We keep losing orders from toolrooms and small die shops that want a surface grinder that runs the job on its own: the operator types in stock and step, and the machine grinds, sparks out and backs off. Please design us that grinder, horizontal spindle, for 200 a year. It has to sell at about 30,000 euros, so the factory cost must stay under 18,000.

Our customers have settled on one wheel and one chuck, so those are fixed: wheels 350 x 40 with a 127 bore, a 600 x 300 magnetic chuck 80 high and 100 kg, and 14 mm T-slots. Work fills the chuck, stands up to 280 mm tall and weighs up to 240 kg. I want faces flat within 0.01 mm over 300 mm, downfeed steps of 0.01 mm, a table speed the operator can set anywhere up to at least 20 m/min, and the head from bottom to top in a minute. The head must never sink when the power fails. Handwheels for setting up should need no more than 40 N. It runs two shifts in water-based coolant and grit, and the floor should stay dry.

It goes into existing shops: a bay 3.2 m wide, a door 2.1 m high, a 3.2 t hoist, and one 380 V three-phase supply fused at 20 A. It must pass the grinder safety standard ISO 16089 and IEC 60204-1 for the electrics. We have our own machining, grinding, sheet-metal, welding and paint shops, and the usual foundries, forges, moulders, heat treaters and catalogue suppliers within a day's drive.

**Design reasoning**

**What the wheel and the work ask for**

To clear both edges of a 300 wide chuck, a 40 wide wheel needs 300 + 40 = 340 mm of cross travel. Lengthways I take 765, which leaves 82 at each end of a 600 part for reversing. The spindle rises to 580 over the table: less 175 of wheel radius and 80 of chuck, 325 is left for work.

The 20 A fuse sets the spindle power. A 4 kW motor draws 8.5 A and everything else about 8.8 A, together 17.3 A. A 5.5 kW motor would draw about 11.7 A and pass 20 A. At 1450 rpm, 4 kW give 26 N m, or 26/0.175 = 150 N at the rim. I design the wheel's supports for 450 N.

**Which part moves across**

Either the column travels across behind a fixed bed, or the work does on a saddle. A travelling column would carry the wheel 695 in front of a foot 430 deep, so 0.01 mm of rocking moves the wheel up or down by at least 0.016 mm. A saddle's ways reach out before and behind the wheel, over at least 641 mm, and the same rocking lifts the work under the wheel by 0.007 mm at most. So the saddle moves, and the column is bolted down with six M20 screws and two dowels.

**Ways that live in grit**

Ball guides would carry the load, but they damp little and dislike grit under constant reversal. I use 90 degree vee ways with glued PTFE liners 28 wide, oiled by a timed pump. At the end of travel the table's centre is still 217 inside the end of the saddle's ways. With 500 kg of table and chuck (an estimate) and 240 kg of work in the middle of the chuck, the peak pressure is 2 x 7260 N/(652 x 79 mm²) = 0.28 MPa.

**Driving the table**

A ball screw would need a second large servo. A hydraulic cylinder is cheaper and reverses softly. With one rod, a 40/20 cylinder would run a third faster one way than the other, so the piston has a rod on each side. Its area is 942 mm² on both sides: 24 L/min give 25 m/min, and 30 bar give 2.8 kN. A rotary throttle sets the speed without steps. The rods end inside the table's cast wings, so even at the cushions nothing sweeps more than 2.91 m of the bay. The tank stands on the floor behind, which keeps the pump's heat away from the castings. Its 65 L of oil stand 177 deep, and the baffle rises 197 over the tank's floor, so all the oil that comes back from the table takes the long way round; at 167 the top 10 would pass over it. Only the leakage from the pump's case comes in on the suction side, beside the baffle's notch.

At 25 m/min a handwheel left in mesh would spin at 220 rpm, and at 4 x 220 = 880 rpm with the reduction that it still needs. Its shaft is therefore a stepped piston: pump pressure holds the pinion out of the rack with 302 mm² x 3 MPa = 905 N.

**A head that cannot sink**

A servo straight on a ball screw of 5 mm lead must hold about 280 kg: 2750 N x 5/2π = 2.2 N m, against a brake of 2.4 N m. That is too close. A 30:1 worm brings it below 0.1 N m. At 2880 rpm the head then rises 480 mm/min and covers its 405 mm in 51 s; a 40:1 worm would take 65 s even at the motor's full 3000 rpm. The bronze worm wheel is also the nut of the hanging 32 x 5 screw. Backlash of 0.1 at the teeth is only 0.002 of downfeed.

On top of the 1900 high column, the worm's case, 142 high, would leave less than 60 under the door. So it goes into the base with its servo. The screw stands in the depth of the column's square ways, so the drag of the ways hardly tilts the head.

**Spindle and wheel guard**

The head reaches through the hollow column, with the motor behind. The spindle is a cartridge: a 110 sleeve with two pairs of 7010 bearings, 568 apart. The wheel overhangs the front pair by 88, and as a plain 50 shaft it bends about 0.004 mm under 150 N; spark-out passes relieve that. The front pair is fixed and the rear pair floats with heat.

The guard is a welded band of 4 mm plate with a 5 mm back and a 3 mm door. A switch behind the door stops the drives and starts the wheel's brake. An overhead dresser is moved by a hand lever, and is set down by hand as the wheel wears.

**What price and volume decide**

Only the downfeed gets a servo. The cross feed is a 90 W gear motor on a 25 x 5 ball screw: 396 rpm, halved by the belt, gives 990 mm/min.

- Base, column, saddle, table and wheelhead are cast in GJL-300 iron. At 200 a year the patterns pay, and iron damps better than a weldment. Cored rooms and ribs keep the mass down, but need core windows and fillets.
- Guards, tanks, cabinet and console are laser cut and bent, without tools of their own, so they have straight bends and plain outlines.
- Spindle, worm, sleeve and small round pieces are turned, and ground only where they have to fit.
- Bearings, ball screw, motors, pump, valves, lubricator, controls and chuck are bought.

**Keeping the coolant in**

The table is a tray with end guards and lift-out front panels. Behind it stands a splash wall with a notch for the head, and a shutter that hangs from the head covers the notch. Much of what gets past falls into a sunk tray in the base and drains to the coolant tank.

**Order of assembly**

1. Base with feet and downfeed unit.
2. Saddle, complete with cross feed and valves.
3. Cylinder, then the table over it, rods to the wings, and the chuck.
4. Splash guards.
5. Column and ways; the elevating screw from above; then the head with gib and keepers.
6. Spindle cartridge, motor, guard, wheel and dresser.
7. Bellows, cabinet, console, wiring and rear covers.
8. Hydraulic and coolant tanks.

**Check against the brief**

The model below still lacks six things that this list asks for: the table handwheel's reduction, the fences, the guard door's lock, the shutter's second leaf, higher guards at the front and right, and a main switch at a proper height. All of them must be in before it is released.

- Work 600 x 300: met, travel 765 x 340. Height 280: met, 325 under a new wheel. Mass 240 kg: met, with the ways at 0.28 MPa, where PTFE liners bear 1 MPa and more.
- Wheel, chuck and T-slots: met, 350 x 40 x 127, 600 x 300 x 80 and 14.
- Table speed 20 m/min: met, 25. Head in a minute: met, 51 s. Holding without power: met, by worm and brake.
- Flatness of 0.01 in 300, steps of 0.01, the automatic cycle and two shifts in grit: to be tested.
- Handwheels at 40 N: missed at the table. With 740 kg on 90 degree vees and friction of 0.05 the rack needs 7260 x √2 x 0.05 = 513 N, which is 513 x 18/101 = 91 N at the handle. Reaching 40 N would take a handle 231 from the axis instead of 101, so the handwheel needs a 4:1 reduction, for four times the turns: 91/4 = 23 N, which leaves 17 for the drag of gears, seals and oil, to be tested. The throw-out has to be worked out round it. The cross handwheel works out near 10 N before the drag of its motor, to be tested.
- Bay 3.2 m: met, 2.91. That leaves 145 at each end, where the table can crush someone: fences must close off both ends of its path. The coolant tank and the cabinet stand behind them, so each fence needs a gate that stops the table when it opens. The fences' line past the console's arm and the gates' switches in the stop circuit have to be worked out. Door 2.1 m: met, 1.90 with the head lowered. Hoist 3.2 t: met, 2.8 t dry. Supply 20 A: met in running, 17.3 A; the spindle's starting current is to be tested.
- ISO 16089 and IEC 60204-1: missed, as long as the ends of the table's path are open and the door is not locked while the wheel runs down, for an estimated 3 s. The door needs a lock that holds until the wheel stands still, after a power failure too; its place on the guard, and what tells it that the wheel stands, have to be worked out. The main switch misses too: it is on the cabinet, whose top is only 581 over the floor, and IEC 60204-1 wants the handle 600 to 1900 up. It must move higher, and outside the fences. The guard's plate thickness has to be proved, and the rest is to be tested.
- Dry floor: missed with tall work, otherwise to be tested. The shutter leaves a gap once the wheel stands more than 187 over the chuck, so tall work relies on the tray behind. A second leaf, which the shutter draws up, must close the last 325 - 187 = 138. Its guides, its rest and the catch that lifts it have to be worked out, with only 8 free between the shutter and the drip lip behind it. Work 280 tall also stands 133 over the front panels and 135 over the right end guard, so both must be made higher.
- Cost under 18,000: not costed; parts and work have to be priced before release. The single servo, the hydraulic table, the lined ways and the untooled sheet metal serve it.

One more trade-off: with the head low, the front panels must come out before the guard door opens.

design.py (build123d, millimetres) builds the pieces and their assembly, and ends with product, the parts list, where each made piece names the folder of its shop programs. Its other words: bodies: what moves as one, the first standing still; joins: how the copies of a body hold; joints: a tree, each at 0 in the pose drawn; stops: copies that meet at the end of a range; loops: pins that close a linkage; couples: gears, screws, belts and cables; followers: pushed along until they touch; springs: their two ends; cables: drawn only; order: each copy with the way it comes from, and how far; show: about six seconds of the product at work; along: threaded on before the wire is fixed; yearly: how many are made in a year; spec: the ratings, loads, sizes and flows of such a product; drives: what moves each axis; tools: tool points with their payload; unit: two parts of one bought reducer or screw; harnesses: wires and cables with their ends, holds and runs, cut to length; fills: oil, gas, sand, potting or vacuum in a vessel, not drawn; tolerances: datums, sizes and fits that matter, by piece. Part 1 of 14:

FILE: design.py
"""CNC surface grinder, saddle type, 300 x 600: hydraulic table, motor cross feed, servo downfeed."""

import math
from typing import NamedTuple

from build123d import *


X, Y, Z = Vector(1, 0, 0), Vector(0, 1, 0), Vector(0, 0, 1)
ORIGIN = (0, 0, 0)
SIDES = (-1, 1)
ADD, CUT = Mode.ADD, Mode.SUBTRACT
LOW = (Align.CENTER, Align.CENTER, Align.MIN)
SECTION = {"X": Plane.YZ, "Y": Plane.XZ, "Z": Plane.XY}  # outlines are (y, z), (x, z) and (x, y)
WAYS = {"X": X, "Y": Y, "Z": Z}
CLEARANCE = {3: 3.4, 4: 4.5, 5: 5.5, 6: 6.6, 8: 9, 10: 11, 12: 13.5, 16: 17.5, 20: 22}  # ISO 273 medium
COUNTERBORE = {3: 6.5, 4: 8, 5: 10, 6: 11, 8: 15, 10: 18, 12: 20, 20: 33}  # DIN 974
PITCH = {3: 0.5, 4: 0.7, 5: 0.8, 6: 1, 8: 1.25, 10: 1.5, 12: 1.75, 16: 2, 20: 2.5, 24: 3}  # ISO 261 coarse
DRAFT = 2  # degrees, on sand castings
COVE = 6  # fillet in the inside corners of castings
CAP_GAP = 0.3  # under the flange of a cap that clamps a bearing's ring
CAP_HEAD = {3: (5.5, 2.5), 4: (7, 3), 5: (8.5, 4), 6: (10, 5), 8: (13, 6), 10: (16, 8), 12: (18, 10), 20: (30, 17)}  # ISO 4762: head, socket
BUTTON_HEAD = {4: (7.6, 2.2, 2.5), 5: (9.5, 2.75, 3), 6: (10.5, 3.3, 4)}  # ISO 7380: head, height, socket
HEX_HEAD = {10: (16, 6.4), 12: (18, 7.5)}  # ISO 4017: across flats, height
KEYS = {15: (5, 5, 3), 17: (5, 5, 3), 19: (6, 6, 3.5), 20: (6, 6, 3.5), 28: (8, 7, 4)}  # DIN 6885: width, height, depth in the shaft


def axial(at, way):
    """The place of a round piece: its z along way, its x along X (along Y if it lies along X)."""
    return Location(Plane(at, x_dir=Y if abs(way.X) > 0.5 else X, z_dir=way))


def normal(place):
    return place.z_axis.direction


def polar(r, degrees):
    return r * math.cos(math.radians(degrees)), r * math.sin(math.radians(degrees))


def ring_of(d, count, start=0):
    return [polar(d / 2, start + 360 * k / count) for k in range(count)]


def both(size):
    return -size, size


def grid(xs, ys, zs):
    return [(x, y, z) for x in xs for y in ys for z in zs]


class Screws(NamedTuple):
    """A pattern of like screws: the heads bear at seats in frame, the shanks point along way and pass through grip."""

    standard: str
    d: int
    length: int
    grip: float
    way: Vector
    seats: list
    frame: Location = Location()

    @property
    def places(self):
        return [self.frame * axial(seat, -self.way) for seat in self.seats]


class LockNut(NamedTuple):
    """A slotted lock nut DIN 981, and its tab washer DIN 5406, whose inner tab lies in a slot of the shaft's thread."""

    d: int
    outside: int
    high: int
    face: int
    over_tabs: int
    washer: float
    slot: float
    slot_floor: float


def outlets(ways):
    """Where the metering units stand along an oil distributor."""
    return [METER_PITCH * (k - (ways - 1) / 2) for k in range(ways)]


def mount(at, up, along):
    """The place of a tie mount or clip: it stands on a face that looks up, and its cable runs along y."""
    return Location(Plane(at, x_dir=along.cross(up), z_dir=up))


def distributor_screws(place, ways):
    return Screws("ISO4762", 5, 25, METER_BAR, -Z, grid(both(METER_PITCH * (ways + 1) / 2), [0], [METER_BAR]), place)


# ---------------------------------------------------------------- sizes: axes

TABLE_TRAVEL, CROSS_TRAVEL = 765, 340
CUSHION_L = 25  # beyond each end of the table's travel
TABLE_STROKE = TABLE_TRAVEL + 2 * CUSHION_L
WHEEL_D, WHEEL_W, WHEEL_BORE = 350, 40, 127
WHEEL_Y = 295  # middle of the wheel behind the front of the base
TABLE_TOP = 1040
SPINDLE_MOST = 580  # spindle axis over the table
TABLE_X, SADDLE_Y, SPINDLE_Z = 60, 280, 1370
SADDLE_Z, TABLE_Z = 700, 893
COLUMN_Y, COLUMN_Z = 990, 785
FLOOR = Location()
SADDLE = Pos(0, SADDLE_Y, SADDLE_Z)
TABLE = Pos(TABLE_X, SADDLE_Y, TABLE_Z)
COLUMN = Pos(0, COLUMN_Y, COLUMN_Z)
HEAD = Pos(0, WHEEL_Y, SPINDLE_Z)
TABLE_RANGE = [-TABLE_STROKE / 2 - TABLE_X, TABLE_STROKE / 2 - TABLE_X]
CROSS_RANGE = [WHEEL_Y - SADDLE_Y - CROSS_TRAVEL / 2, WHEEL_Y - SADDLE_Y + CROSS_TRAVEL / 2]
HEAD_RANGE = [TABLE_TOP + WHEEL_D / 2 - SPINDLE_Z, TABLE_TOP + SPINDLE_MOST - SPINDLE_Z]
SHEET, THIN = 2, 1.5
EDGE_BREAK, LONG_EDGE, SHORT_EDGE = 0.3, 50, 7  # cut edges that a hand meets are broken; on louvres, lips and the base the short ones too
LINER, LINER_W, LINER_FROM = 1.5, 28, 6  # slideway liner, and where it starts up a flank
VEE_LIFT = LINER * math.sqrt(2)  # a lined 90 degree vee stands this much above its groove
OIL_THREAD, OIL_HOLE, OIL_FITTING_H, OIL_GROOVE = (8, 1), 4, 16, 3  # way oil: fittings M8 x 1 for tube 4
METER_PITCH, METER_BAR, METER_H = 16, 16, 40  # its distributors
GLAND_THREAD, GLAND_L, GLAND_SEAL_L = 20, 24, 10  # cable glands M20 x 1.5
GLAND_HOLE, LEAD_D, CONDUIT_D = GLAND_THREAD + 0.5, 7, 13  # a small gland seals on a lead, a large one on a conduit or the supply cable
TIE_BASE, TIE_H, CLIP_T = 2, 5.5, 0.8  # tie mounts, and the clips on the ribs of the base
BAR_L, BAR_W, BAR_FOOT, BAR_LANE = 200, 30, 36, 15  # tie bars, which take the pull of cables side by side

# ---------------------------------------------------------------- sizes: base

BASE_HALF, BASE_DEPTH, BASE_Z = 400, 900, (40, 722)
BASE_WALL, BASE_RIB, BASE_RIBS_Y = 22, 16, (345, 610)
RECESS_HALF, RECESS_DEPTH = 228, 60
PEDESTAL_HALF, PEDESTAL_BACK = 232, 1420
COLUMN_SEAT_T, DECK_WALL = 45, 25
CROSS_WAY_X, CROSS_WAY_APEX = 355, 695
SCRAPER_PLACES = [Pos(x, y, CROSS_WAY_APEX) * Rot(0, 0, turn) for y, turn in ((BASE_DEPTH, 0), (0, 180)) for x in both(CROSS_WAY_X)]
SCRAPER_T, SCRAPER_RIM = 4, 9
SCRAPER_SCREWS = [Screws("ISO7380", 5, 10, SCRAPER_T, -Y, grid(both(24), [SCRAPER_T], [11]), place) for place in SCRAPER_PLACES]
FEET = [*grid(both(357), (45, 855), [0]), (0, 1375, 0)]
FOOT_PLACES = [Pos(at) for at in FEET]
PAD_D, PAD_H, PAD_SEAT, PAD_SOCKET = 86, 28, 22, 18
LEVELLER_D, LEVELLER_FLATS, LEVELLER_Z, FOOT_BOSS_H = 24, 32, (PAD_H + 16, 95), 40
STUD_D, STUD_THREAD, STUD_Z, STUD_BOSS_L = 48, 24, (-62, -36), 65
STUD_PILOT = (34, 30)  # the shank goes into the wall, so that the thread takes no bending
STUD_NECK = (16, 55)  # for the sling, between collar and head
STUD_PLACES = [*[axial((s * BASE_HALF, 150, 635), X * s) for s in SIDES], *[axial((x, PEDESTAL_BACK, 650), Y) for x in both(195)]]
BLANK_CAP = axial((315, 0, 624), -Y)
BLANK_CAP_D, BLANK_CAP_L = (136, 116), 100
BLANK_CAP_SCREWS = Screws("ISO4762", 8, 35, BASE_WALL, Z, grid([0], both(35), [-BASE_WALL]), BLANK_CAP)
SERVICE_W, SERVICE_LIP = 294, 22
DRIVE_COVER, DRIVE_COVER_H, DRIVE_COVER_D = Pos(0, PEDESTAL_BACK, 437) * Rot(90, 180, 0), 324, 45
UPPER_COVER, UPPER_COVER_H, UPPER_COVER_D = Pos(0, PEDESTAL_BACK, 687) * Rot(90, 180, 0), 174, 16
DRIVE_COVER_SCREWS = Screws("ISO7380", 5, 10, THIN, -Z, grid(both(161), (-150, 85), [THIN]), DRIVE_COVER)
UPPER_COVER_SCREWS = Screws("ISO7380", 5, 10, THIN, -Z, grid(both(161), (-72, 74), [THIN]), UPPER_COVER)
LOUVRE_W, LOUVRE_H, LOUVRE_OUT, LOUVRE_PITCH = 76, 15, 6, 26
DRIVE_COVER_LOUVRES = grid(both(59), [118 - LOUVRE_PITCH * k for k in range(10)], [DRIVE_COVER_D])
PORT_BLOCK = Pos(328, BASE_DEPTH, 505) * Rot(90, 180, 0)
PORT_BLOCK_SIZE = (84, 140, 32)
PORT_PITCH, G14, G38, G12, G34 = 70, 13.16, 16.66, 20.96, 26.44  # pipe threads G1/4, G3/8, G1/2, G3/4
PORT_BLOCK_SCREWS = Screws("ISO4762", 8, 35, 22, -Z, grid([0], both(58), [22]), PORT_BLOCK)
LUBE = Pos(-BASE_HALF, 185, 310)
LUBE_SCREWS = Screws("ISO4762", 6, 16, 4, X, grid([-4], both(62), [80]), LUBE)
LUBE_TANK_SCREWS = Screws("ISO4762", 4, 16, 10, -Z, [(-145, 0, 5), (-18, -25, 5), (-18, 25, 5)], LUBE)
LUBE_WAY, LUBE_LEAD = LUBE * axial((0, -30, 116), X), LUBE * axial((0, 20, 60), X)
SWITCH_LEAD = axial((BASE_HALF, 262, 655), -X)
WALL_WAYS, WALL_WAY_D = (LUBE_WAY, LUBE_LEAD, SWITCH_LEAD), 10
CABINET_DUCT, COLUMN_DUCT, DUCT_D = axial((BASE_HALF, 562, 545), X), (100, 1330), 50  # cable ways
# Behind the saddle the deck is sunk between the cross ways, and falls to a drain; if that chokes, it spills over the rear wall
DECK_TRAY_HALF, DECK_TRAY_Y, DECK_TRAY_Z, DECK_KERB = 312, (360, 872), (699, 690), 12
DECK_SPILL_X, DECK_SPILL_Z = (242, 298), 712
DECK_DRAIN, DRAIN_TAIL, DRAIN_HOSE_D = axial((-282, BASE_DEPTH, 703), Y), 19, 26
# The saddle's hose block runs in a slot of the deck; its lines hang free through the first rib, to clamps under the second
HOSE_SLOT_X, HOSE_SLOT_Y, HOSE_ARCH_X = (-293, -84), (86, 484), (-300, -90)
HOSE_PAD_Z, HOSE_PAD_HALF, LOOP_HOSE_D, CLAMP_BAND = 92, 14, 18, 3
LOOP_X = {"P": -155, "T": -268, "way oil": -225, "cross motor": -128, "signals": -106}
LOOP_Z = HOSE_PAD_Z - CLAMP_BAND - LOOP_HOSE_D / 2
HOSE_CLAMP_PLACES = [axial((LOOP_X[name], BASE_RIBS_Y[1], HOSE_PAD_Z), -Z) * Rot(0, 0, turn) for name, turn in (("P", 180), ("T", 0))]
HOSE_CLAMP_SCREWS = [Screws("ISO4762", 6, 16, 3, -Z, [(20, 0, 3)], place) for place in HOSE_CLAMP_PLACES]

# ---------------------------------------------------------------- sizes: downfeed

LIFT_Y, SHELF_Z, SHELF_PAD, SHELF_T = 1085, 480, 5, 22
SHELF_PAD_X, SHELF_PAD_HALF, LIFT_WELL_HALF = (-82, 90), 86, (108, 88)
LIFT = Pos(0, LIFT_Y, SHELF_Z)
LIFT_D, LIFT_LEAD, LIFT_L, LIFT_THREAD_L, LIFT_NUT_Z = 32, 5, 910, 610, (36, 116)
LIFT_SPIGOT, LIFT_FLANGE, LIFT_HUB, LIFT_PIN = 24, (66, 14), (36, 28), (8, 32)
WORM_M, WORM_TEETH, WORM_PD, WORM_L, WORM_FACE, WORM_Z = 3, 30, 36, 50, 24, 60
WORM_X = (WORM_M * WORM_TEETH + WORM_PD) / 2
WORM = LIFT * axial((WORM_X, 0, WORM_Z), Y)
WORM_CASE_H, WORM_BARREL, WORM_SHOULDER, WORM_END, SERVO_FACE = 106, 62, 44, 103, 150
THRUST = (50, 78, 22)  # thrust ball bearing 51210
WORM_CHAMBER, WORM_CASE_D, WORM_FOOT_T, WORM_BOSS, WORM_LID_TOP, THRUST_SEAT = 100, 136, 16, 36, 142, 44
WORM_SEAL, WORM_SEAL_Z, WORM_KEY = (20, 35, 7), 65, (WORM_END - 23, WORM_END - 3)
THRUST_PLACES = [LIFT * axial((0, 0, WORM_Z + s * THRUST_SEAT), Z * -s) for s in SIDES]
B7204, B7010 = (20, 47, 14), (50, 80, 16)  # angular contact bearings
WORM_BEARING_PLACES = [WORM * axial((0, 0, s * (WORM_SHOULDER + B7204[2])), Z * -s) for s in SIDES]
SHIM_T = 0.5  # shim rings, chosen at assembly to preload the bearings of worm and nut
WORM_SHIM, THRUST_SHIM = (37, 47, SHIM_T), (56, THRUST[1] - 0.2, SHIM_T)
SERVO = WORM * axial((0, 0, SERVO_FACE), -Z)
JAW19, JAW28 = (40, 25, 16, 19), (65, 35, 20, 28)  # jaw couplings: outside, hub length, gap, bore
SERVO_HUB_PLACES = [WORM * Pos(0, 0, WORM_END - JAW19[1]), WORM * axial((0, 0, WORM_END + JAW19[2] + JAW19[1]), -Z)]
SERVO_HUB_SCREWS = Screws("ISO4026", 5, 10, 0, X, grid([-19.5], [0], (91, 131)), WORM)
WORM_CASE_SCREWS = Screws("ISO4762", 10, 35, WORM_FOOT_T - 1, -Z, grid((-70, 15), both(78), [WORM_FOOT_T - 1]), LIFT)
FEED_DOWEL, WORM_CASE_DOWELS = (8, 30), grid([-38], both(78), [0])
LIFT_OIL = LIFT * axial((-33, 0, 132), -X)
WORM_BACKLASH, WORM_RIM_D = 0.1, 98  # 0.002 of downfeed
WHEEL_SEAL, WHEEL_SEAL_Z = (THRUST[0], 65, 8), 11
# The case holds 0.3 L of worm gear oil, up to the upper thrust bearing; it breathes through the lid's collar, and the spigots go in with sealant
WORM_PLUGS = [Pos(WORM_X + 15, 0, WORM_Z + WORM_BOSS - 1), *[axial((0, WORM_BARREL, z), Y) for z in (91, 34)]]  # filler, level, drain
WORM_PLUG_DEPTHS = (30, 18, 18)
BASE_METERS, BASE_WAYS = Pos(-165, 1290, SHELF_Z - SHELF_PAD) * Rot(0, 0, 90), 4
BASE_METER_SCREWS = distributor_screws(BASE_METERS, BASE_WAYS)
WORM_LID_SCREWS = Screws("ISO4762", 6, 20, 8, -Z, [(x, y, WORM_CASE_H + 8) for x, y in ring_of(116, 6)], LIFT)
WORM_CAP_SCREWS = Screws("ISO4762", 6, 20, 8, Z, [(x, y, -WORM_BARREL - 8) for x, y in ring_of(59, 4, 45)], WORM)
BELL_SCREWS = Screws("ISO4762", 6, 20, 10, -Z, [(x, y, WORM_BARREL + 10) for x, y in ring_of(59, 4, 45)], WORM)
SERVO_SCREWS = Screws("ISO4762", 6, 20, 8, Z, [(x, y, -8) for x, y in ring_of(90, 4, 45)], SERVO)

# ---------------------------------------------------------------- sizes: column

COLUMN_HALF, COLUMN_DEPTH, COLUMN_H = PEDESTAL_HALF, PEDESTAL_BACK - COLUMN_Y, 1113
COLUMN_FLOOR, COLUMN_ROOF, COLUMN_WALL = 40, 1090, 20
MOUTH_HALF, THROAT_HALF, WAY_PAD = 160, 130, 5  # room for the head slide and for the motor
WAY_X, WAY_Y, WAY_Z = (95, 157), (65, 105), (164, 1044)  # square ways
WAY_MID = sum(WAY_Z) / 2
WAY_SHOULDER = 15  # each way is set against a machined shoulder
WAY_PLACES = [COLUMN * Pos(0, WAY_Y[0], WAY_MID) * Rot(0, turn, 0) * Pos(WAY_X[0], 0, 0) for turn in (0, 180)]
WAY_SCREWS = Screws("ISO4762", 10, 45, 28, Y, grid(both(143), [WAY_Y[1] - 28], [WAY_MID + 200 * k for k in range(-2, 3)]), COLUMN)
COLUMN_SCREWS = Screws("ISO4762", 20, 70, COLUMN_FLOOR, -Z, [*grid(both(184), (185, 365), [COLUMN_FLOOR]), *grid(both(136), [62], [COLUMN_FLOOR])], COLUMN)
COLUMN_DOWEL, COLUMN_DOWELS = (16, 60), grid(both(184), [275], [0])
COLUMN_DOWEL_PLACES = [COLUMN * Pos(x, y, -COLUMN_DOWEL[1] / 2) for x, y, _ in COLUMN_DOWELS]
STRIP_X, STRIP_Z = (143, 181), (15, 1020)
STRIP_MID = sum(STRIP_Z) / 2
STRIP_PLACES = [COLUMN * Pos(0, 0, STRIP_MID) * Rot(0, turn, 0) * Pos(STRIP_X[0], 0, 0) for turn in (0, 180)]
STRIP_SCREWS = Screws("ISO7380", 5, 10, SHEET, Y, grid(both(170), [-SHEET], [STRIP_MID + 220 * (k - 1.5) for k in range(4)]), COLUMN)
BROW_SCREWS = Screws("ISO7380", 5, 10, SHEET, -Z, grid(both(140), [35], [COLUMN_H + SHEET]), COLUMN)
BELLOWS_Y, BELLOWS_HALF = (8, 38), 150
BELLOWS_AT = COLUMN_Y + sum(BELLOWS_Y) / 2
BELLOWS_PLATE, BELLOWS_LIP, BELLOWS_TAB = 2, 20, 18  # end plates: a lip behind for the column, two tabs in front for the head
BELLOWS_SCREWS = [Screws("ISO7380", 5, 10, BELLOWS_PLATE, Z * s, grid(both(90), [BELLOWS_Y[1] + BELLOWS_LIP / 2], [z - s * BELLOWS_PLATE]), COLUMN) for s, z in zip(SIDES, (COLUMN_FLOOR, COLUMN_ROOF))]
COLUMN_EYES, COLUMN_EYE_THREAD = grid(both(90), [COLUMN_DEPTH / 2], [COLUMN_H]), 16  # for lifting eyes
HOOD, HOOD_SIZE = COLUMN * Pos(0, COLUMN_DEPTH + SHEET, 580) * Rot(90, 180, 0), (420, 950, 238)
HOSE_D, HOSE_TAIL = 20, 14
HOOD_WAYS = [HOOD * axial((s * HOOD_SIZE[0] / 2, 385, 190), X * s) for s in SIDES]  # the coolant hose crosses behind the motor
HOOD_LOUVRES = grid(both(59), [307 - LOUVRE_PITCH * k for k in range(14)], [HOOD_SIZE[2]])  # air for the spindle motor
HOOD_END_PLACES = [HOOD * Pos(0, s * (HOOD_SIZE[1] - THIN) / 2, 0) for s in SIDES]
BACK_SCREWS = Screws("ISO7380", 6, 12, SHEET, -Y, grid(both(220), [COLUMN_DEPTH + SHEET], (20, 155, 620, 1085)), COLUMN)
KEYHOLE = (11.5, 8)  # diameter, and how far under its screw: the back with its hood hangs on the slackened screws
COLUMN_LEAD = axial((COLUMN_HALF, 270, 705), X)  # gland of the door switch's conduit
COLUMN_WAY, COLUMN_WAY_D = axial((166, COLUMN_DEPTH, 530), -Y), 12  # its lead comes out under the hood, clear of the motor
VENT_SIZE = (290, 250)
VENT_LOUVRES = grid((-84, 0, 84), [82 - LOUVRE_PITCH * k for k in range(7)], [THIN])
VENT_PLACES = [COLUMN * Pos(s * COLUMN_HALF, 275, 130) * Rot(90, 90 * s, 0) for s in SIDES]
VENT_SCREWS = [Screws("ISO7380", 5, 10, THIN, -Z, grid(both(135), both(113), [THIN]), place) for place in VENT_PLACES]

# ---------------------------------------------------------------- sizes: wheelhead and spindle

SPINDLE = HEAD * axial(ORIGIN, Y)  # z runs back along the spindle from the middle of the wheel
NOSE_Y, BARREL_D = 85, 160
BARREL_ROOT_D, BARREL_CONE_Y = 188, (305, 420)
WAY_FRONT, WAY_BACK = (COLUMN_Y + y - WHEEL_Y for y in WAY_Y)
SLIDE_Y, SLIDE_HALF, SLIDE_Z = 705, 150, (-230, 173)
GIB_T, MOTOR_FACE, MOTOR_PAD, MOTOR_NECK, COUPLING_ROOM = (6, 10), 826, (93, 100), 84, 116  # taper gib 1:100
SLIDE_L = SLIDE_Z[1] - SLIDE_Z[0]
HEAD_STOP, HEAD_STOP_OUT = (12, 40), 10  # pins in the ways end the downfeed
HEAD_STOP_PLACES = [HEAD * axial((x, WAY_FRONT - HEAD_STOP_OUT, z + end + s * HEAD_STOP[0] / 2), Y) for x in both(114) for s, z, end in zip(SIDES, SLIDE_Z, HEAD_RANGE)]
LOWER_BELLOWS, UPPER_BELLOWS = (COLUMN_Z + COLUMN_FLOOR, SPINDLE_Z + SLIDE_Z[0]), (SPINDLE_Z + SLIDE_Z[1], COLUMN_Z + COLUMN_ROOF)
BELLOWS_PLACES = [Pos(0, BELLOWS_AT, z) * Rot(0, turn, 0) for z, turn in ((LOWER_BELLOWS[0], 0), (UPPER_BELLOWS[1], 180))]
BELLOWS_TABS_X = both(131)
BELLOWS_TAB_SCREWS = Screws("ISO7380", 5, 10, BELLOWS_PLATE, Y, grid(BELLOWS_TABS_X, [SLIDE_Y - BELLOWS_PLATE], [z - s * BELLOWS_TAB / 2 for s, z in zip(SIDES, SLIDE_Z)]), HEAD)
HEAD_LINER_PLACES = [*[HEAD * Pos(x, WAY_FRONT, sum(SLIDE_Z) / 2) * Rot(90, 0, 0) for x in both(114)], HEAD * Pos(-WAY_X[0], WAY_FRONT + 20, sum(SLIDE_Z) / 2) * Rot(90, 90, 0)]
KEEPER_SIZE, KEEPER_X, KEEPERS_Z, KEEPER_Y = (64, 64, 20), 62, (-195, 138), WAY_BACK + 0.03  # running clearance behind the ways
KEEPER_PLACES = [HEAD * Pos(0, KEEPER_Y + LINER, z) * Rot(0, turn, 0) * Pos(KEEPER_X, 0, 0) for turn in (0, 180) for z in KEEPERS_Z]
KEEPER_SCREWS = Screws("ISO4762", 10, 40, LINER + KEEPER_SIZE[2], -Y, grid(both(74), [KEEPER_Y + LINER + KEEPER_SIZE[2]], [z + dz for z in KEEPERS_Z for dz in both(18)]), HEAD)
KEEPER_SHIM_W, KEEPER_OIL = 24, (49, KEEPER_SIZE[2], 0)
GIB_Y, GIB_HEAD_X, GIB_HEAD_Z = (WAY_FRONT + 2, WAY_BACK - 2), 46, (SLIDE_Z[1] + 38, SLIDE_Z[1] + 50)
GIB_STUD = Screws("ROD", 8, 80, 64, -Z, [(58, WAY_FRONT + 20, SLIDE_Z[1] + 64)], HEAD)  # one nut locks it, two set the gib
GIB_NUT, GIB_TAKE_UP = (8, 13, 6.8), 20
GIB_NUT_PLACES = [HEAD * Pos(*GIB_STUD.seats[0][:2], z) for z in (SLIDE_Z[1], GIB_HEAD_Z[0] - GIB_NUT[2], GIB_HEAD_Z[1])]
HEAD_METERS, HEAD_WAYS = HEAD * Pos(0, WAY_FRONT - 13, SLIDE_Z[1]), 8
HEAD_METER_SCREWS = distributor_screws(HEAD_METERS, HEAD_WAYS)
HEAD_OIL = [*grid(both(114), [WAY_FRONT - 18], [SLIDE_Z[1]]), *grid((-58, 38), [WAY_FRONT + 20], [SLIDE_Z[1]])]  # front liners, side liner, gib
HEAD_OIL_DROP, GIB_SLOT_W = 30, 6
GIB_SLOT = [(WAY_X[0], sum(GIB_Y) / 2, SLIDE_Z[1] - HEAD_OIL_DROP + z) for z in (0, GIB_TAKE_UP)]
HEAD_OIL_PLACES = [*[HEAD * Pos(at) for at in HEAD_OIL], *[place * axial(KEEPER_OIL, Y) for place in KEEPER_PLACES]]
HEAD_BOX_Y, HEAD_BOX_HALF = 640, (110, 114)
HEAD_BOX_SIDE = Vector(HEAD_BOX_HALF[0] - HEAD_BOX_HALF[1], SLIDE_Y + 2 - HEAD_BOX_Y, 0).normalized()  # along its left side, which has draft
# The downfeed's scale stands on the column's front, its lips turned away from the wheel; the reader reaches over it from the head slide
HEAD_READER_Z = -170
HEAD_SCALE, HEAD_SCALE_L = Pos(-199, COLUMN_Y, SPINDLE_Z + sum(HEAD_RANGE) / 2 + HEAD_READER_Z) * Rot(0, 0, 90) * Rot(90, 0, 0), 530
HEAD_SCALE_SCREWS = Screws("ISO4762", 5, 25, 18, X, grid([-18], both(HEAD_SCALE_L / 2 - 8), [0]), HEAD_SCALE)
HEAD_READER = HEAD * Pos(BELLOWS_TABS_X[0], SLIDE_Y, HEAD_READER_Z)
HEAD_READER_SCREWS = Screws("ISO4762", 5, 25, 18, Y, grid([0], [-18], both(22)), HEAD_READER)
HEAD_LEAD = axial((-22, HEAD_BOX_Y, 120), -Y)  # the vertical scale's lead enters the head here, in front of the bellows
LIFT_TOP = Pos(0, LIFT_Y, SPINDLE_Z + SLIDE_Z[0])
LIFT_SCREWS = Screws("ISO4762", 8, 30, LIFT_FLANGE[1], Z, [(x, y, -LIFT_FLANGE[1]) for x, y in ring_of(52, 4, 45)], LIFT_TOP)
SLEEVE_D, SLEEVE_Z, SLEEVE_RELIEF, MOTOR_RECESS = 110, (66, 690), (120, 200, 500), (180, 4.5)
FRONT_PAIR, REAR_PAIR = 88, 656  # where the backs of each bearing pair meet
SPINDLE_BEARING_PLACES = [SPINDLE * axial((0, 0, z), Z * s) for z in (FRONT_PAIR, REAR_PAIR) for s in SIDES]
TAPER_D, TAPER_Z, NOSE_THREAD, NOSE_END, SHAFT_END = (32, 45), (-38, 27), 24, -62, 746  # taper 1:5
LOCK_THREAD_Z, SPINDLE_KEY, PULLER_THREAD = (REAR_PAIR + B7010[2], 687), (SHAFT_END - 31, SHAFT_END - 3), (60, 2, -59, -45)
KM10, KM4 = LockNut(50, 70, 11, 61, 74, 1.25, 6, 22.5), LockNut(20, 32, 6, 26, 36, 1, 4, 8.6)  # with washers MB10 and MB4
SPINDLE_LOCK = SPINDLE * Pos(0, 0, LOCK_THREAD_Z[0])
LABYRINTH, LABYRINTH_Z = (66, 3), (55, 61)
FRONT_CAP_SCREWS = Screws("ISO4762", 6, 16, 7, Z, [(x, y, SLEEVE_Z[0] - 7) for x, y in ring_of(95, 6)], SPINDLE)
REAR_CAP_SCREWS = Screws("ISO4762", 6, 16, 7, -Z, [(x, y, SLEEVE_Z[1] + 7) for x, y in ring_of(95, 4)], SPINDLE)
SLEEVE_FLAT = SLEEVE_D / 2 - 2
SLEEVE_SCREWS = Screws("ISO4026", 12, 30, 0, X, grid([-SLEEVE_FLAT - 30], (140, 560), [0]), HEAD)
SPINDLE_MOTOR = SPINDLE * axial((0, 0, MOTOR_FACE), -Z)
SPINDLE_HUB_PLACES = [SPINDLE * Pos(0, 0, SHAFT_END - JAW28[1]), SPINDLE * axial((0, 0, SHAFT_END + JAW28[2] + JAW28[1]), -Z)]
SPINDLE_HUB_SCREWS = Screws("ISO4026", 8, 16, 0, X, grid([-30], [0], (728, 784)), SPINDLE)
SPINDLE_MOTOR_SCREWS = Screws("ISO4017", 12, 35, 14, Z, [(x, y, -14) for x, y in ring_of(215, 4, 45)], SPINDLE_MOTOR)  # IEC 112 B5
FLANGE_D, HUB_NOSE_D, BLOTTER = 185, 82, 0.5
FLANGE_RECESS_D, FLANGE_RECESS = 150, 1  # both flanges grip the wheel on the same ring, clear of its bore
WHEEL_FACE = WHEEL_W / 2 + BLOTTER
FLANGE_SCREWS = Screws("ISO4762", 6, 35, 24, Z, [(x, y, -38) for x, y in ring_of(104, 8, 13)], SPINDLE)
GROOVE_R, GROOVE_Z, GROOVE_ANGLE, GROOVE_GATE, GROOVE_LIP = (70, 86), (-40, -29), 76, 23, 0.3  # dovetail groove for the balance weights
GROOVE_FLARE = (GROOVE_Z[1] - GROOVE_Z[0]) / math.tan(math.radians(GROOVE_ANGLE))
WEIGHT_TURNS = (-80, 80, 176)
WEIGHT_PLACES = [SPINDLE * Pos(*polar(sum(GROOVE_R) / 2, turn)) for turn in WEIGHT_TURNS]
WEIGHT_SCREWS = Screws("ISO4026", 8, 12, 0, Z, [(*polar(sum(GROOVE_R) / 2, turn), GROOVE_Z[1] - 12) for turn in WEIGHT_TURNS], SPINDLE)

# ---------------------------------------------------------------- sizes: wheel guard, coolant pipe, dresser

GUARD_HALF, GUARD_LOW, GUARD_SHOULDER, GUARD_TOP, GUARD_FLAT = 191, -93, 112, 184, 121
GUARD_FRONT, GUARD_T, GUARD_BACK_T, DOOR_T = -65, 4, 5, 3
GUARD_OUTLINE = [(GUARD_HALF, GUARD_LOW), (GUARD_HALF, GUARD_SHOULDER), (GUARD_FLAT, GUARD_TOP), (-GUARD_FLAT, GUARD_TOP), (-GUARD_HALF, GUARD_SHOULDER), (-GUARD_HALF, GUARD_LOW)]
GUARD_Y = (GUARD_FRONT, NOSE_Y - GUARD_BACK_T)
GUARD_SCREWS = Screws("ISO4762", 8, 20, GUARD_BACK_T, Z, [(x, y, GUARD_Y[1]) for x, y in ring_of(136, 4, 45)], SPINDLE)
HINGE_D, HINGE_L, HINGE_PIN, HINGE_OFF, GUARD_DOOR_RANGE = 13, 34, (7, 26), 8, [0, 250]
DOOR_PIVOT = (-GUARD_HALF - HINGE_OFF, GUARD_FRONT)
GUARD_HINGE_PLACES = [HEAD * Pos(*DOOR_PIVOT, z) for z in (-58, 71)]
DOOR_SCREW_AT, DOOR_SCREW_LIFT, DOOR_SCREW_L = (179, GUARD_FRONT - DOOR_T, 45), 9, 22
DOOR_SCREW = HEAD * axial(DOOR_SCREW_AT, -Y)
SLOPE = math.degrees(math.atan2(GUARD_TOP - GUARD_SHOULDER, GUARD_HALF - GUARD_FLAT))
INTERLOCK = HEAD * Pos((GUARD_HALF + GUARD_FLAT) / 2, GUARD_FRONT, (GUARD_TOP + GUARD_SHOULDER) / 2) * Rot(0, SLOPE, 0)
INTERLOCK_SCREWS = Screws("ISO7380", 4, 10, GUARD_T, -Z, grid(both(13), [22], [0]), INTERLOCK)
PLUNGER_D, PLUNGER_L, PLUNGER_TRAVEL = 8, 28, 2
DOOR_PLUNGER = INTERLOCK * axial((0, 0, -GUARD_T - 7.5), -Y)
GUARD_LEAD = HEAD * axial((146, NOSE_Y, 132), Y) * Rot(0, 0, -15)  # gland of the door switch's conduit; its nut lies between band and baffle
WARNING_PLATE, WARNING_SIZE, RIVET_D = HEAD * axial((0, GUARD_FRONT - DOOR_T, 52), -Y), (120, 78, 0.8), 2
RIVETS = grid(both(55), both(34), [0])
RIVET_PLACES = [WARNING_PLATE * Pos(x, y, WARNING_SIZE[2]) for x, y, _ in RIVETS]
SHIELD_HALF, SHIELD_Y, SHIELD_ROLL, SHIELD_PLAY = 30, (-52, 90), 11, 0.4
SHIELD = HEAD * Pos(0, 0, GUARD_TOP + 0.1)
SHIELD_GUIDE_X, SHIELD_GUIDE_L, SHIELD_GUIDE_H = (27, 42), 134, 6
SHIELD_GUIDE_PLACES = [HEAD * Pos(0, 10, GUARD_TOP) * Rot(0, 0, turn) for turn in (0, 180)]
SHIELD_SCREWS = [Screws("ISO7380", 4, 10, SHIELD_GUIDE_H, -Z, grid([36], both(58), [SHIELD_GUIDE_H]), place) for place in SHIELD_GUIDE_PLACES]
CHUTE_Y, CHUTE_R = (-63, 45), 20
CHUTE_SCREWS = Screws("ISO7380", 4, 10, THIN, X, grid([-GUARD_HALF - THIN], (-35, 25), [-40]), HEAD)
PIPE_X, PIPE_D, PIPE_Z = 226, 21.3, (-135, 294)  # half inch pipe
PIPE_BLOCK_X, PIPE_BLOCK_Z, PIPE_BLOCK_BORE = 250, (2, 52), 21.5
PIPE = HEAD * Pos(PIPE_X, 0, 0)
PIPE_KNOB = PIPE * axial((PIPE_D / 2, 0, sum(PIPE_BLOCK_Z) / 2), X)
TAP = PIPE * Pos(0, 0, PIPE_Z[1] + 20)
VALVE_BALL = 22
DRESSER_HALF, DRESSER_Y, DRESSER_Z = 48, (99, 335), (207, 246)
DRESSER_PAD_Z, DRESSER_FOOT_Y = 88, (165, 295)
RAM_HALF, RAM_Z, RAM_PLAY, DRESSER_RANGE = 28, (217, 246), 0.04, [-22, 48]
DRESSER_M, DRESSER_TEETH, DRESSER_PINION_Y = 1.5, 62, 230
DRESSER_R = DRESSER_M * DRESSER_TEETH / 2
DRESSER_WEB, DRESSER_FACE, DRESSER_BORES, DRESSER_SEAT, DRESSER_RACK_Y = 32, 18, (14, 16), 15, (160, 275)
DRESSER_AXLE = HEAD * axial((0, DRESSER_PINION_Y, RAM_Z[0] + DRESSER_M - DRESSER_R), X)
DRESSER_LEVER = DRESSER_AXLE * Pos(0, 0, 57) * Rot(0, 0, 142) * axial(ORIGIN, X)
DRESSER_LEVER_D, DRESSER_LEVER_L, DRESSER_HUB_R = 12, 178, 15
DRESSER_LID_T, DRESSER_PLATE_T = 20, 8
DRESSER_PLATE_PLACES = [HEAD * Pos(0, y, 0) * Rot(0, 0, turn) for y, turn in zip(DRESSER_Y, (0, 180))]
DRESSER_SCREWS = Screws("ISO4762", 8, 25, 12, -Z, grid(both(58), (180, 280), [DRESSER_PAD_Z + 12]), HEAD)
DRESSER_LID_SCREWS = Screws("ISO4762", 6, 25, 13, -Z, grid(both(38), (125, 309), [DRESSER_Z[1] + 13]), HEAD)
DRESSER_WIPER_SCREWS = [Screws("ISO4762", 5, 16, 3, Y, grid(both(38), [-3], [238]), place) for place in DRESSER_PLATE_PLACES]
RAM_Y, RAM_STOP_Y, RAM_SLOT, AXLE_CLIP = (-28, 365), 200, (10, 7), (13.4, 18, 1)
RAM_SLOT_Y, RAM_MID = (RAM_STOP_Y - DRESSER_RANGE[1] - 4, RAM_STOP_Y - DRESSER_RANGE[0] + 4), sum(RAM_Z) / 2
QUILL_D, QUILL_Z, QUILL_RING, QUILL_RANGE = 34, (181, 316), (36, 308), [-48, 30]  # set down in the ram as the wheel wears
QUILL_SLOT_W, QUILL_SLOT_FLOOR, QUILL_SLOT_Z = 6.2, -15, (RAM_MID - QUILL_RANGE[1] - 3, RAM_MID - QUILL_RANGE[0] + 3)
QUILL_SCREWS = Screws("ISO4026", 6, 12, 0, Y, [(0, QUILL_SLOT_FLOOR - 12, RAM_MID)], HEAD)
DIAMOND_Z, DIAMOND_D, DIAMOND_L, DIAMOND_FEED = WHEEL_D / 2 + 2, 8, 29, 15
HOLDER_D, HOLDER_Z, HOLDER_NUT_Z, HOLDER_GROOVE = 20, (183, 269), 240, (200, 202.8)
HOLDER_PIN, HOLDER_PIN_Z, HOLDER_SLOT_FLOOR = (4, 10), 212, 6.5  # keeps the holder from turning, and ends its travel
HOLDER_SLOT_W, HOLDER_SLOT_Z = HOLDER_PIN[0] + 0.1, (HOLDER_PIN_Z - HOLDER_PIN[0] / 2, HOLDER_PIN_Z + HOLDER_PIN[0] / 2 + DIAMOND_FEED)
DIAMOND_SCREWS = Screws("ISO4026", 5, 5, 0, -Y, [(0, DIAMOND_D / 2 + 5, 190)], HEAD)  # reached with the holder fed right out

FEED_THREAD, FEED_COLLAR_Z, FEED_JOURNAL = (10, 1, 245, 268), (271, 276), (12, 322)  # M10 x 1
FEED_DIAL_Z, FEED_KNURL, FEED_TICKS, TICK = (QUILL_Z[1] + 0.2, 338), (41, 326), 50, 0.6  # 0.02 a division
DRESSER_SEAL, FEED_SEAL_SEAT = (16.6, 2), (21, QUILL_Z[1] + 1.6)  # one O-ring brakes the dial, the other wipes the quill's bore
DRESSER_SEAL_PLACES = [HEAD * Pos(0, 0, sum(zs) / 2) for zs in ((QUILL_Z[1], FEED_SEAL_SEAT[1]), HOLDER_GROOVE)]
FEED_DIAL_SCREWS = Screws("ISO4762", 6, 25, FEED_DIAL_Z[1] - FEED_JOURNAL[1], -Z, [(0, 0, FEED_DIAL_Z[1])], HEAD)

# ---------------------------------------------------------------- sizes: saddle

APRON_HALF, APRON_FRONT, APRON_Z = 420, -445, (28, 170)
APRON_RECESS_HALF, APRON_FACE, APRON_CEILING = 240, -420, 150
BEAM_HALF, BEAM_Y, BEAM_Z = 625, (-160, 370), (88, 185)
SADDLE_BACK, SADDLE_WALL, SADDLE_SOLE = 324, 20, 50
ARM_X, ARM_END, ARM_TOP = (255, 420), 780, 157
TABLE_WAY_Y, TABLE_WAY_APEX = 95, 160
TABLE_SCRAPER_PLACES = [SADDLE * Pos(s * BEAM_HALF, y, TABLE_WAY_APEX) * Rot(0, 0, -90 * s) for s in SIDES for y in both(TABLE_WAY_Y)]
TABLE_SCRAPER_SCREWS = [SCRAPER_SCREWS[0]._replace(frame=place) for place in TABLE_SCRAPER_PLACES]
CROSS_VEE_Y, CROSS_VEE_APEX, VEE_TIP = (-432, 516), CROSS_WAY_APEX - SADDLE_Z + VEE_LIFT, 3
CROSS_WIPER_PLACES = [Pos(x, SADDLE_Y + CROSS_VEE_Y[1], CROSS_WAY_APEX) for x in both(CROSS_WAY_X)]
CROSS_WIPER_SCREWS = [Screws("ISO7380", 5, 10, SCRAPER_T, -Y, grid(both(8), [SCRAPER_T], [22]), place) for place in CROSS_WIPER_PLACES]
TROUGH_HALF, TROUGH_FLOOR, BEAM_CEILING, HOSE_WELL_X = 58, 125, 135, (-270, -130)
TROUGH_LID, TROUGH_LID_HALF = SADDLE * Pos(0, 0, TROUGH_FLOOR), (80, 48)
TROUGH_LID_SCREWS = Screws("ISO7380", 5, 10, THIN, -Z, grid(both(72), both(40), [THIN]), TROUGH_LID)
DRAIN_Y, DRAIN_FLOOR, WEIR_TOP = (205, 355), 104, 205
DRAIN_SECTION = [(DRAIN_Y[0], WEIR_TOP + 20, 8), (DRAIN_Y[0], DRAIN_FLOOR, 15), (DRAIN_Y[1] - 18, DRAIN_FLOOR, 15), (DRAIN_Y[1], 152, 15), (DRAIN_Y[1], WEIR_TOP + 20, 8)]
CROSS_LINER_PLACES = [Pos(x, SADDLE_Y + sum(CROSS_VEE_Y) / 2, CROSS_WAY_APEX) * Rot(0, -45 * s, 0) * Pos(s * (LINER_FROM + LINER_W / 2), 0, 0) for x in both(CROSS_WAY_X) for s in SIDES]
CROSS_Z, CROSS_LEAD, CROSS_SHOULDER, CROSS_THREAD = 62, 5, -344, 560  # ball screw 25 x 5
CROSS = SADDLE * axial((0, 0, CROSS_Z), Y)
CROSS_PAIR = -398
CROSS_BEARING_PLACES = [CROSS * axial((0, 0, CROSS_PAIR), Z * s) for s in SIDES]
CROSS_LOCK, CROSS_LOCK_THREAD = CROSS * axial((0, 0, CROSS_PAIR - B7204[2]), -Z), 12
CROSS_CAP_SCREWS = Screws("ISO4762", 6, 16, 3.5, Z, [(x, y, APRON_FACE - 3.5) for x, y in ring_of(61, 4, 45)], CROSS)
NUT_BRACKET, NUT_BRACKET_HALF, NUT_BORE, NUT_HEIGHT = Pos(0, SADDLE_Y, BASE_Z[1]), 25, 40, SADDLE_Z + CROSS_Z - BASE_Z[1]
NUT_BRACKET_SCREWS = Screws("ISO4762", 10, 35, 18, -Z, grid(both(52), both(13), [18]), NUT_BRACKET)
NUT_BRACKET_DOWELS = grid(both(52), [0], [0])
NUT_OIL, NUT_OIL_WAY = NUT_BRACKET * axial(ORIGIN, -Z), 20  # way oil comes up through the deck to the ball nut
FEED_DOWEL_PLACES = [place * Pos(x, y, -FEED_DOWEL[1] / 2) for place, dowels in ((LIFT, WORM_CASE_DOWELS), (NUT_BRACKET, NUT_BRACKET_DOWELS)) for x, y, _ in dowels]
BALL_NUT = CROSS * Pos(0, 0, -NUT_BRACKET_HALF)
BALL_NUT_SCREWS = Screws("ISO4762", 6, 20, 10, Z, [(*polar(25.5, a), -10) for a in (0, 45, 135, 180, 225, 315)], BALL_NUT)  # ball nut 25
PULLEY_TEETH, BELT_CENTRES, BELT_W, BELT_Y = (36, 18), 131.7, 15, -356  # belt 400-5M-15
CROSS_MOTOR_Y, CROSS_MOTOR_OFF, MOTOR_PLATE_T = -335, 18, 6
CROSS_MOTOR = SADDLE * axial((BELT_CENTRES, CROSS_MOTOR_Y, CROSS_Z), -Y)
CROSS_MOTOR_SCREWS = Screws("ISO7380", 6, 16, MOTOR_PLATE_T, -Z, [(x, y + CROSS_MOTOR_OFF, MOTOR_PLATE_T) for x, y in ring_of(104, 4, 45)], CROSS_MOTOR)
MOTOR_PLATE_SCREWS = Screws("ISO4762", 8, 20, MOTOR_PLATE_T, Y, grid(both(35), [APRON_CEILING - CROSS_Z - MOTOR_PLATE_T], [40]), CROSS_MOTOR)
BELT_GUARD_SCREWS = Screws("ISO7380", 5, 10, SHEET, Z, [*grid((-290, -100, 100, 290), [APRON_FACE + 11], [APRON_Z[0] - SHEET]), *grid(both(55), [-222], [APRON_Z[0] - SHEET])], SADDLE)
HANDWHEEL_Y, HANDWHEEL_BORE, DIAL_D, DIAL_L, DIAL_TICKS = -462, 17, 76, 31, 50
ENGRAVER_D, LONG_TICK, SHORT_TICK = 1, (6, 0.15), (3, 0.08)  # length and depth: a long tick for each 0.1, a short one for each 0.02
DIAL_MARKS = [LONG_TICK, *[SHORT_TICK] * 4] * DIAL_TICKS
HANDWHEEL_KEY = (HANDWHEEL_Y - 30, HANDWHEEL_Y - 5)
CROSS_WHEEL = SADDLE * axial((0, HANDWHEEL_Y, CROSS_Z), -Y)
PINION_X, PINION_Z, PINION_BOSS_R = -445, 161, 34
RACK_M, PINION_TEETH, RACK_Y = 2, 18, (-150, -130)  # rack and pinion
PINION = SADDLE * axial((PINION_X, 0, PINION_Z), Y)
PINION_SHIFT, PINION_BOSS_Y, PINION_SPRING = 22, -428, (23, 26.6, 72)  # the handwheel is pushed in to mesh, and springs out
PINION_W, PINION_HUB, PINION_LEAD_IN, PINION_SHAFT_D, PINION_SLEEVE_D = 18, (30, 16), 2, 20, 42
PINION_Y = [RACK_Y[0] - PINION_SHIFT + y for y in (0, PINION_W)]
PINION_SLEEVE_Y = (HANDWHEEL_Y + PINION_SHIFT, PINION_Y[0] - PINION_HUB[1])
PINION_PIN = axial((-PINION_HUB[0] / 2, 0, PINION_Y[0] - PINION_HUB[1] / 2), X)
# Throw-out: the shaft is a stepped piston. The pressure that drives the table holds the pinion out of the rack, with 905 N at 30 bar on 302 mm2;
# only with the pump stopped can the handwheel be pushed in, and its 7 cm3 of oil go back through the standing pump
THROW_OUT_D, THROW_OUT_Y, THROW_OUT_RELIEF = 28, -422, (22, -328)
THROW_OUT_FLOOR = THROW_OUT_Y + PINION_SPRING[2]
THROW_OUT_PORT, THROW_OUT_SEAT = axial((0, PINION_SLEEVE_D / 2 - 1, -338), Y), 14
SEAL_CORD, SEAL_GROOVE_DEPTH, SEAL_GROOVE_W = 2, 1.7, 2.8
THROW_OUT_SEALS = [(d - 2 * SEAL_GROOVE_DEPTH, y) for d, y in ((THROW_OUT_D, -430), (PINION_SHAFT_D, -316))]
TABLE_WHEEL = SADDLE * axial((PINION_X, HANDWHEEL_Y, PINION_Z), -Y)
TABLE_WHEEL_SIZE, CROSS_WHEEL_SIZE = (250, 12, -83), (200, 8, -68)  # across, finger grips, where the handle stands
HANDLE_IN, HANDLE_Z = 24, 56
TABLE_HANDLE, CROSS_HANDLE = (place * Rot(0, 0, turn) * Pos(d / 2 - HANDLE_IN, 0, HANDLE_Z) for place, (d, _, turn) in ((TABLE_WHEEL, TABLE_WHEEL_SIZE), (CROSS_WHEEL, CROSS_WHEEL_SIZE)))
TABLE_WHEEL_SCREWS, CROSS_WHEEL_SCREWS = (Screws("ISO4026", 8, 16, 0, X, [(-24.5, 0, 9)], place) for place in (TABLE_WHEEL, CROSS_WHEEL))
DIAL_SCREWS = Screws("ISO4026", 6, 25, 0, X, [(-33.5, 0, -8)], CROSS_WHEEL)
PINION_SLEEVE_SCREWS = Screws("ISO4762", 5, 16, 6, Z, [(x, y, PINION_BOSS_Y - 6) for x, y in ring_of(55, 3, 90)], PINION)
SPEED_AT = (-243, -320)
SPEED = SADDLE * Pos(*SPEED_AT, APRON_Z[1])
SPEED_RANGE, SPEED_STOP_R, SPEED_LEVER_D, SPOOL_FLAT, SPOOL_FLAT_W = [-90, 0], 19, 10, 7, 10
SPEED_LEVER = SPEED * Pos(0, 0, 30) * Rot(0, -9, 0) * axial((14, 0, 0), X)
SPEED_HUB_SCREWS = Screws("ISO4026", 6, 12, 0, -Y, [(0, SPOOL_FLAT + 12, 28)], SPEED)
MANIFOLD_X, MANIFOLD_Y, MANIFOLD_Z = (-296, -130), (-360, -296), (76, APRON_CEILING)
MANIFOLD_SCREWS = Screws("ISO4762", 8, 70, 58, Z, grid((-286, -140), (-350, -306), [92]), SADDLE)
MANIFOLD_SUNK = MANIFOLD_Z[1] - MANIFOLD_Z[0] - MANIFOLD_SCREWS.grip
VALVE_AT, SANDWICH_H = (-195, MANIFOLD_Y[1], 112), 40
BRAKE_VALVE, BYPASS_VALVE, VALVE = VALVE_STACK = [SADDLE * axial(VALVE_AT, Y) * Pos(0, 0, SANDWICH_H * k) for k in range(3)]
VALVE_SCREWS = Screws("ISO4762", 5, 130, 42 + 2 * SANDWICH_H, -Z, [(x - 20.25, 15.5 - y, 42) for x, y in ((0, 0), (40.5, -0.75), (40.5, 31.75), (0, 31))], VALVE)  # ISO 4401 NG6
VALVE_PORTS = {name: (x - 20.25, 15.5 - y, 0) for name, x, y in (("P", 21.5, 25.9), ("T", 21.5, 5.1), ("A", 12.7, 15.5), ("B", 30.2, 15.5))}  # NG6 subplate
VALVE_SEAL, VALVE_SEAL_SEAT = (8.5, 1.8), (12.2, 1.4)
VALVE_SEAL_PLACES = [place * Pos(x, y, VALVE_SEAL_SEAT[1] / 2) for place in VALVE_STACK for x, y, _ in VALVE_PORTS.values()]
SUBPLATE = {name: (axial(VALVE_AT, Y) * Pos(at)).position for name, at in VALVE_PORTS.items()}
MANIFOLD_PORTS = {"P": (LOOP_X["P"], -330), "T": (LOOP_X["T"], SPEED_AT[1]), "A": (-207, -345), "B": (-181, -345)}  # G3/8, in its underside
PASSAGE_D, GALLERY_D, GALLERY_Z, PORT_DEPTH, PLUG_DEPTH = 7.5, 10, {"T": 99, "P": 125}, 13, 10
GALLERIES = [axial((MANIFOLD_X[k], MANIFOLD_PORTS[name][1], z), X * -SIDES[k]) for k, (name, z) in enumerate(GALLERY_Z.items())]  # cross drillings, plugged; that of T passes the throttle
GALLERY_PLUG_PLACES = [SADDLE * place * Rot(180, 0, 0) for place in GALLERIES]
SPOOL_D, SPOOL_MOUTH, SPOOL_END, SPOOL_COLLAR, SPOOL_GROOVE = 20, 22, -84, (26, -24), (-31.4, -28.6)
METERING_D, METERING_OFF, METERING_W = 16, 2.8, 2.5  # the eccentric groove: its floor, how far that lies off the axis, its width
METERING_Z = [GALLERY_Z["T"] - APRON_Z[1] + z for z in both(METERING_W / 2)]
BANJO_H, BANJO_OUT = 12, 36
HOSE_BLOCK = SADDLE * Pos(0, -3, BEAM_Z[0])
HOSE_BLOCK_X, HOSE_BLOCK_HALF, HOSE_BLOCK_Z = (-285, HOSE_WELL_X[1], -91), 16, (-72, -42)
HOSE_BLOCK_SCREWS = Screws("ISO4762", 8, 70, 58, Z, grid((-119, -101), [0], [-58]), HOSE_BLOCK)
HOSE_BLOCK_SUNK = -HOSE_BLOCK_Z[0] - HOSE_BLOCK_SCREWS.grip
HOSE_BLOCK_PORTS = {name: [axial((LOOP_X[name], 0, z), Z * s) for s, z in zip(SIDES, HOSE_BLOCK_Z)] for name in ("P", "T", "way oil")}  # below and above
PILOT_PORT, PILOT_WAY = axial((-165, MANIFOLD_Y[0], GALLERY_Z["P"]), -Y), axial((-APRON_HALF, THROW_OUT_PORT.position.Z, 105), X)  # from the pressure gallery to the throw-out
PILOT_DEPTH = MANIFOLD_PORTS["P"][1] - MANIFOLD_Y[0]
PIPED_OIL_PLACES = [*[HOSE_BLOCK * place for place in HOSE_BLOCK_PORTS["way oil"]], SADDLE * PILOT_PORT, PINION * THROW_OUT_PORT]
JUNCTION, JUNCTION_H = SADDLE * axial((-64, -323, APRON_CEILING), -Z) * Rot(0, 0, -90), 18
*JUNCTION_SOCKETS, JUNCTION_CABLE = [Pos(19 * (k - 3), 0, JUNCTION_H) for k in range(7)]
JUNCTION_SCREWS = Screws("ISO4762", 5, 25, JUNCTION_H, -Z, grid((-28, 16), [20], [JUNCTION_H]), JUNCTION)
SENSOR_LEAD, LAMP_LEAD = axial((-115, -269, APRON_Z[1]), -Z), axial((225, SADDLE_BACK, 60), -Y)
LOCK_THREAD, SADDLE_LOCK_HOLES = 8, grid((468, 495), [BEAM_Y[0]], [127])  # for the strap that locks the table in transport
SADDLE_METERS = SADDLE * axial((-200, 150, BEAM_CEILING), -Z)
SADDLE_METER_SCREWS = distributor_screws(SADDLE_METERS, 6)
CROSS_OIL, CROSS_OIL_Z = grid(both(CROSS_WAY_X), [sum(CROSS_VEE_Y) / 2], [SADDLE_SOLE]), 10
TABLE_OIL = [(-112, y + dy, BEAM_CEILING) for y in both(TABLE_WAY_Y) for dy in both(12)]
SADDLE_OIL_PLACES = [*[SADDLE * Pos(at) for at in CROSS_OIL], *[SADDLE * axial(at, -Z) for at in TABLE_OIL]]
DOG_COVER_X, DOG_COVER_Y, DOG_COVER_TOP = (-960, 610), -215, 287
DOG_SLOTS, DOG_SLOT_W, DOG_Z = ((-857, -186), (-164, 507)), 14, 230
DOG_COVER_SCREWS = Screws("ISO7380", 5, 10, SHEET, -Z, grid((-295, 0, 195, 390), [-235], [APRON_Z[1] + SHEET]), SADDLE)
SENSOR_BOX, SENSOR_BOX_SIZE = SADDLE * Pos(-115, -246, APRON_Z[1]), (170, 60, 46)
SENSOR_BOX_SCREWS = Screws("ISO7380", 5, 10, THIN, -Z, grid(both(95), [-10], [THIN]), SENSOR_BOX)
SENSOR_BRACKET_SCREWS = Screws("ISO7380", 5, 10, 3, -Z, grid(both(45), [-8], [3]), SENSOR_BOX)
SENSOR_THREAD, SENSOR_Z, SENSOR_LEAD_D = (12, 1), (-22, 38), 4
SENSOR_X = 60  # a dog overruns its own switch by up to 60, and stops well short of the other
SENSOR_PLACES, SENSOR_WINDOW = [SENSOR_BOX * axial((x, 15, 29), Y) for x in both(SENSOR_X)], both(SENSOR_X + 14)
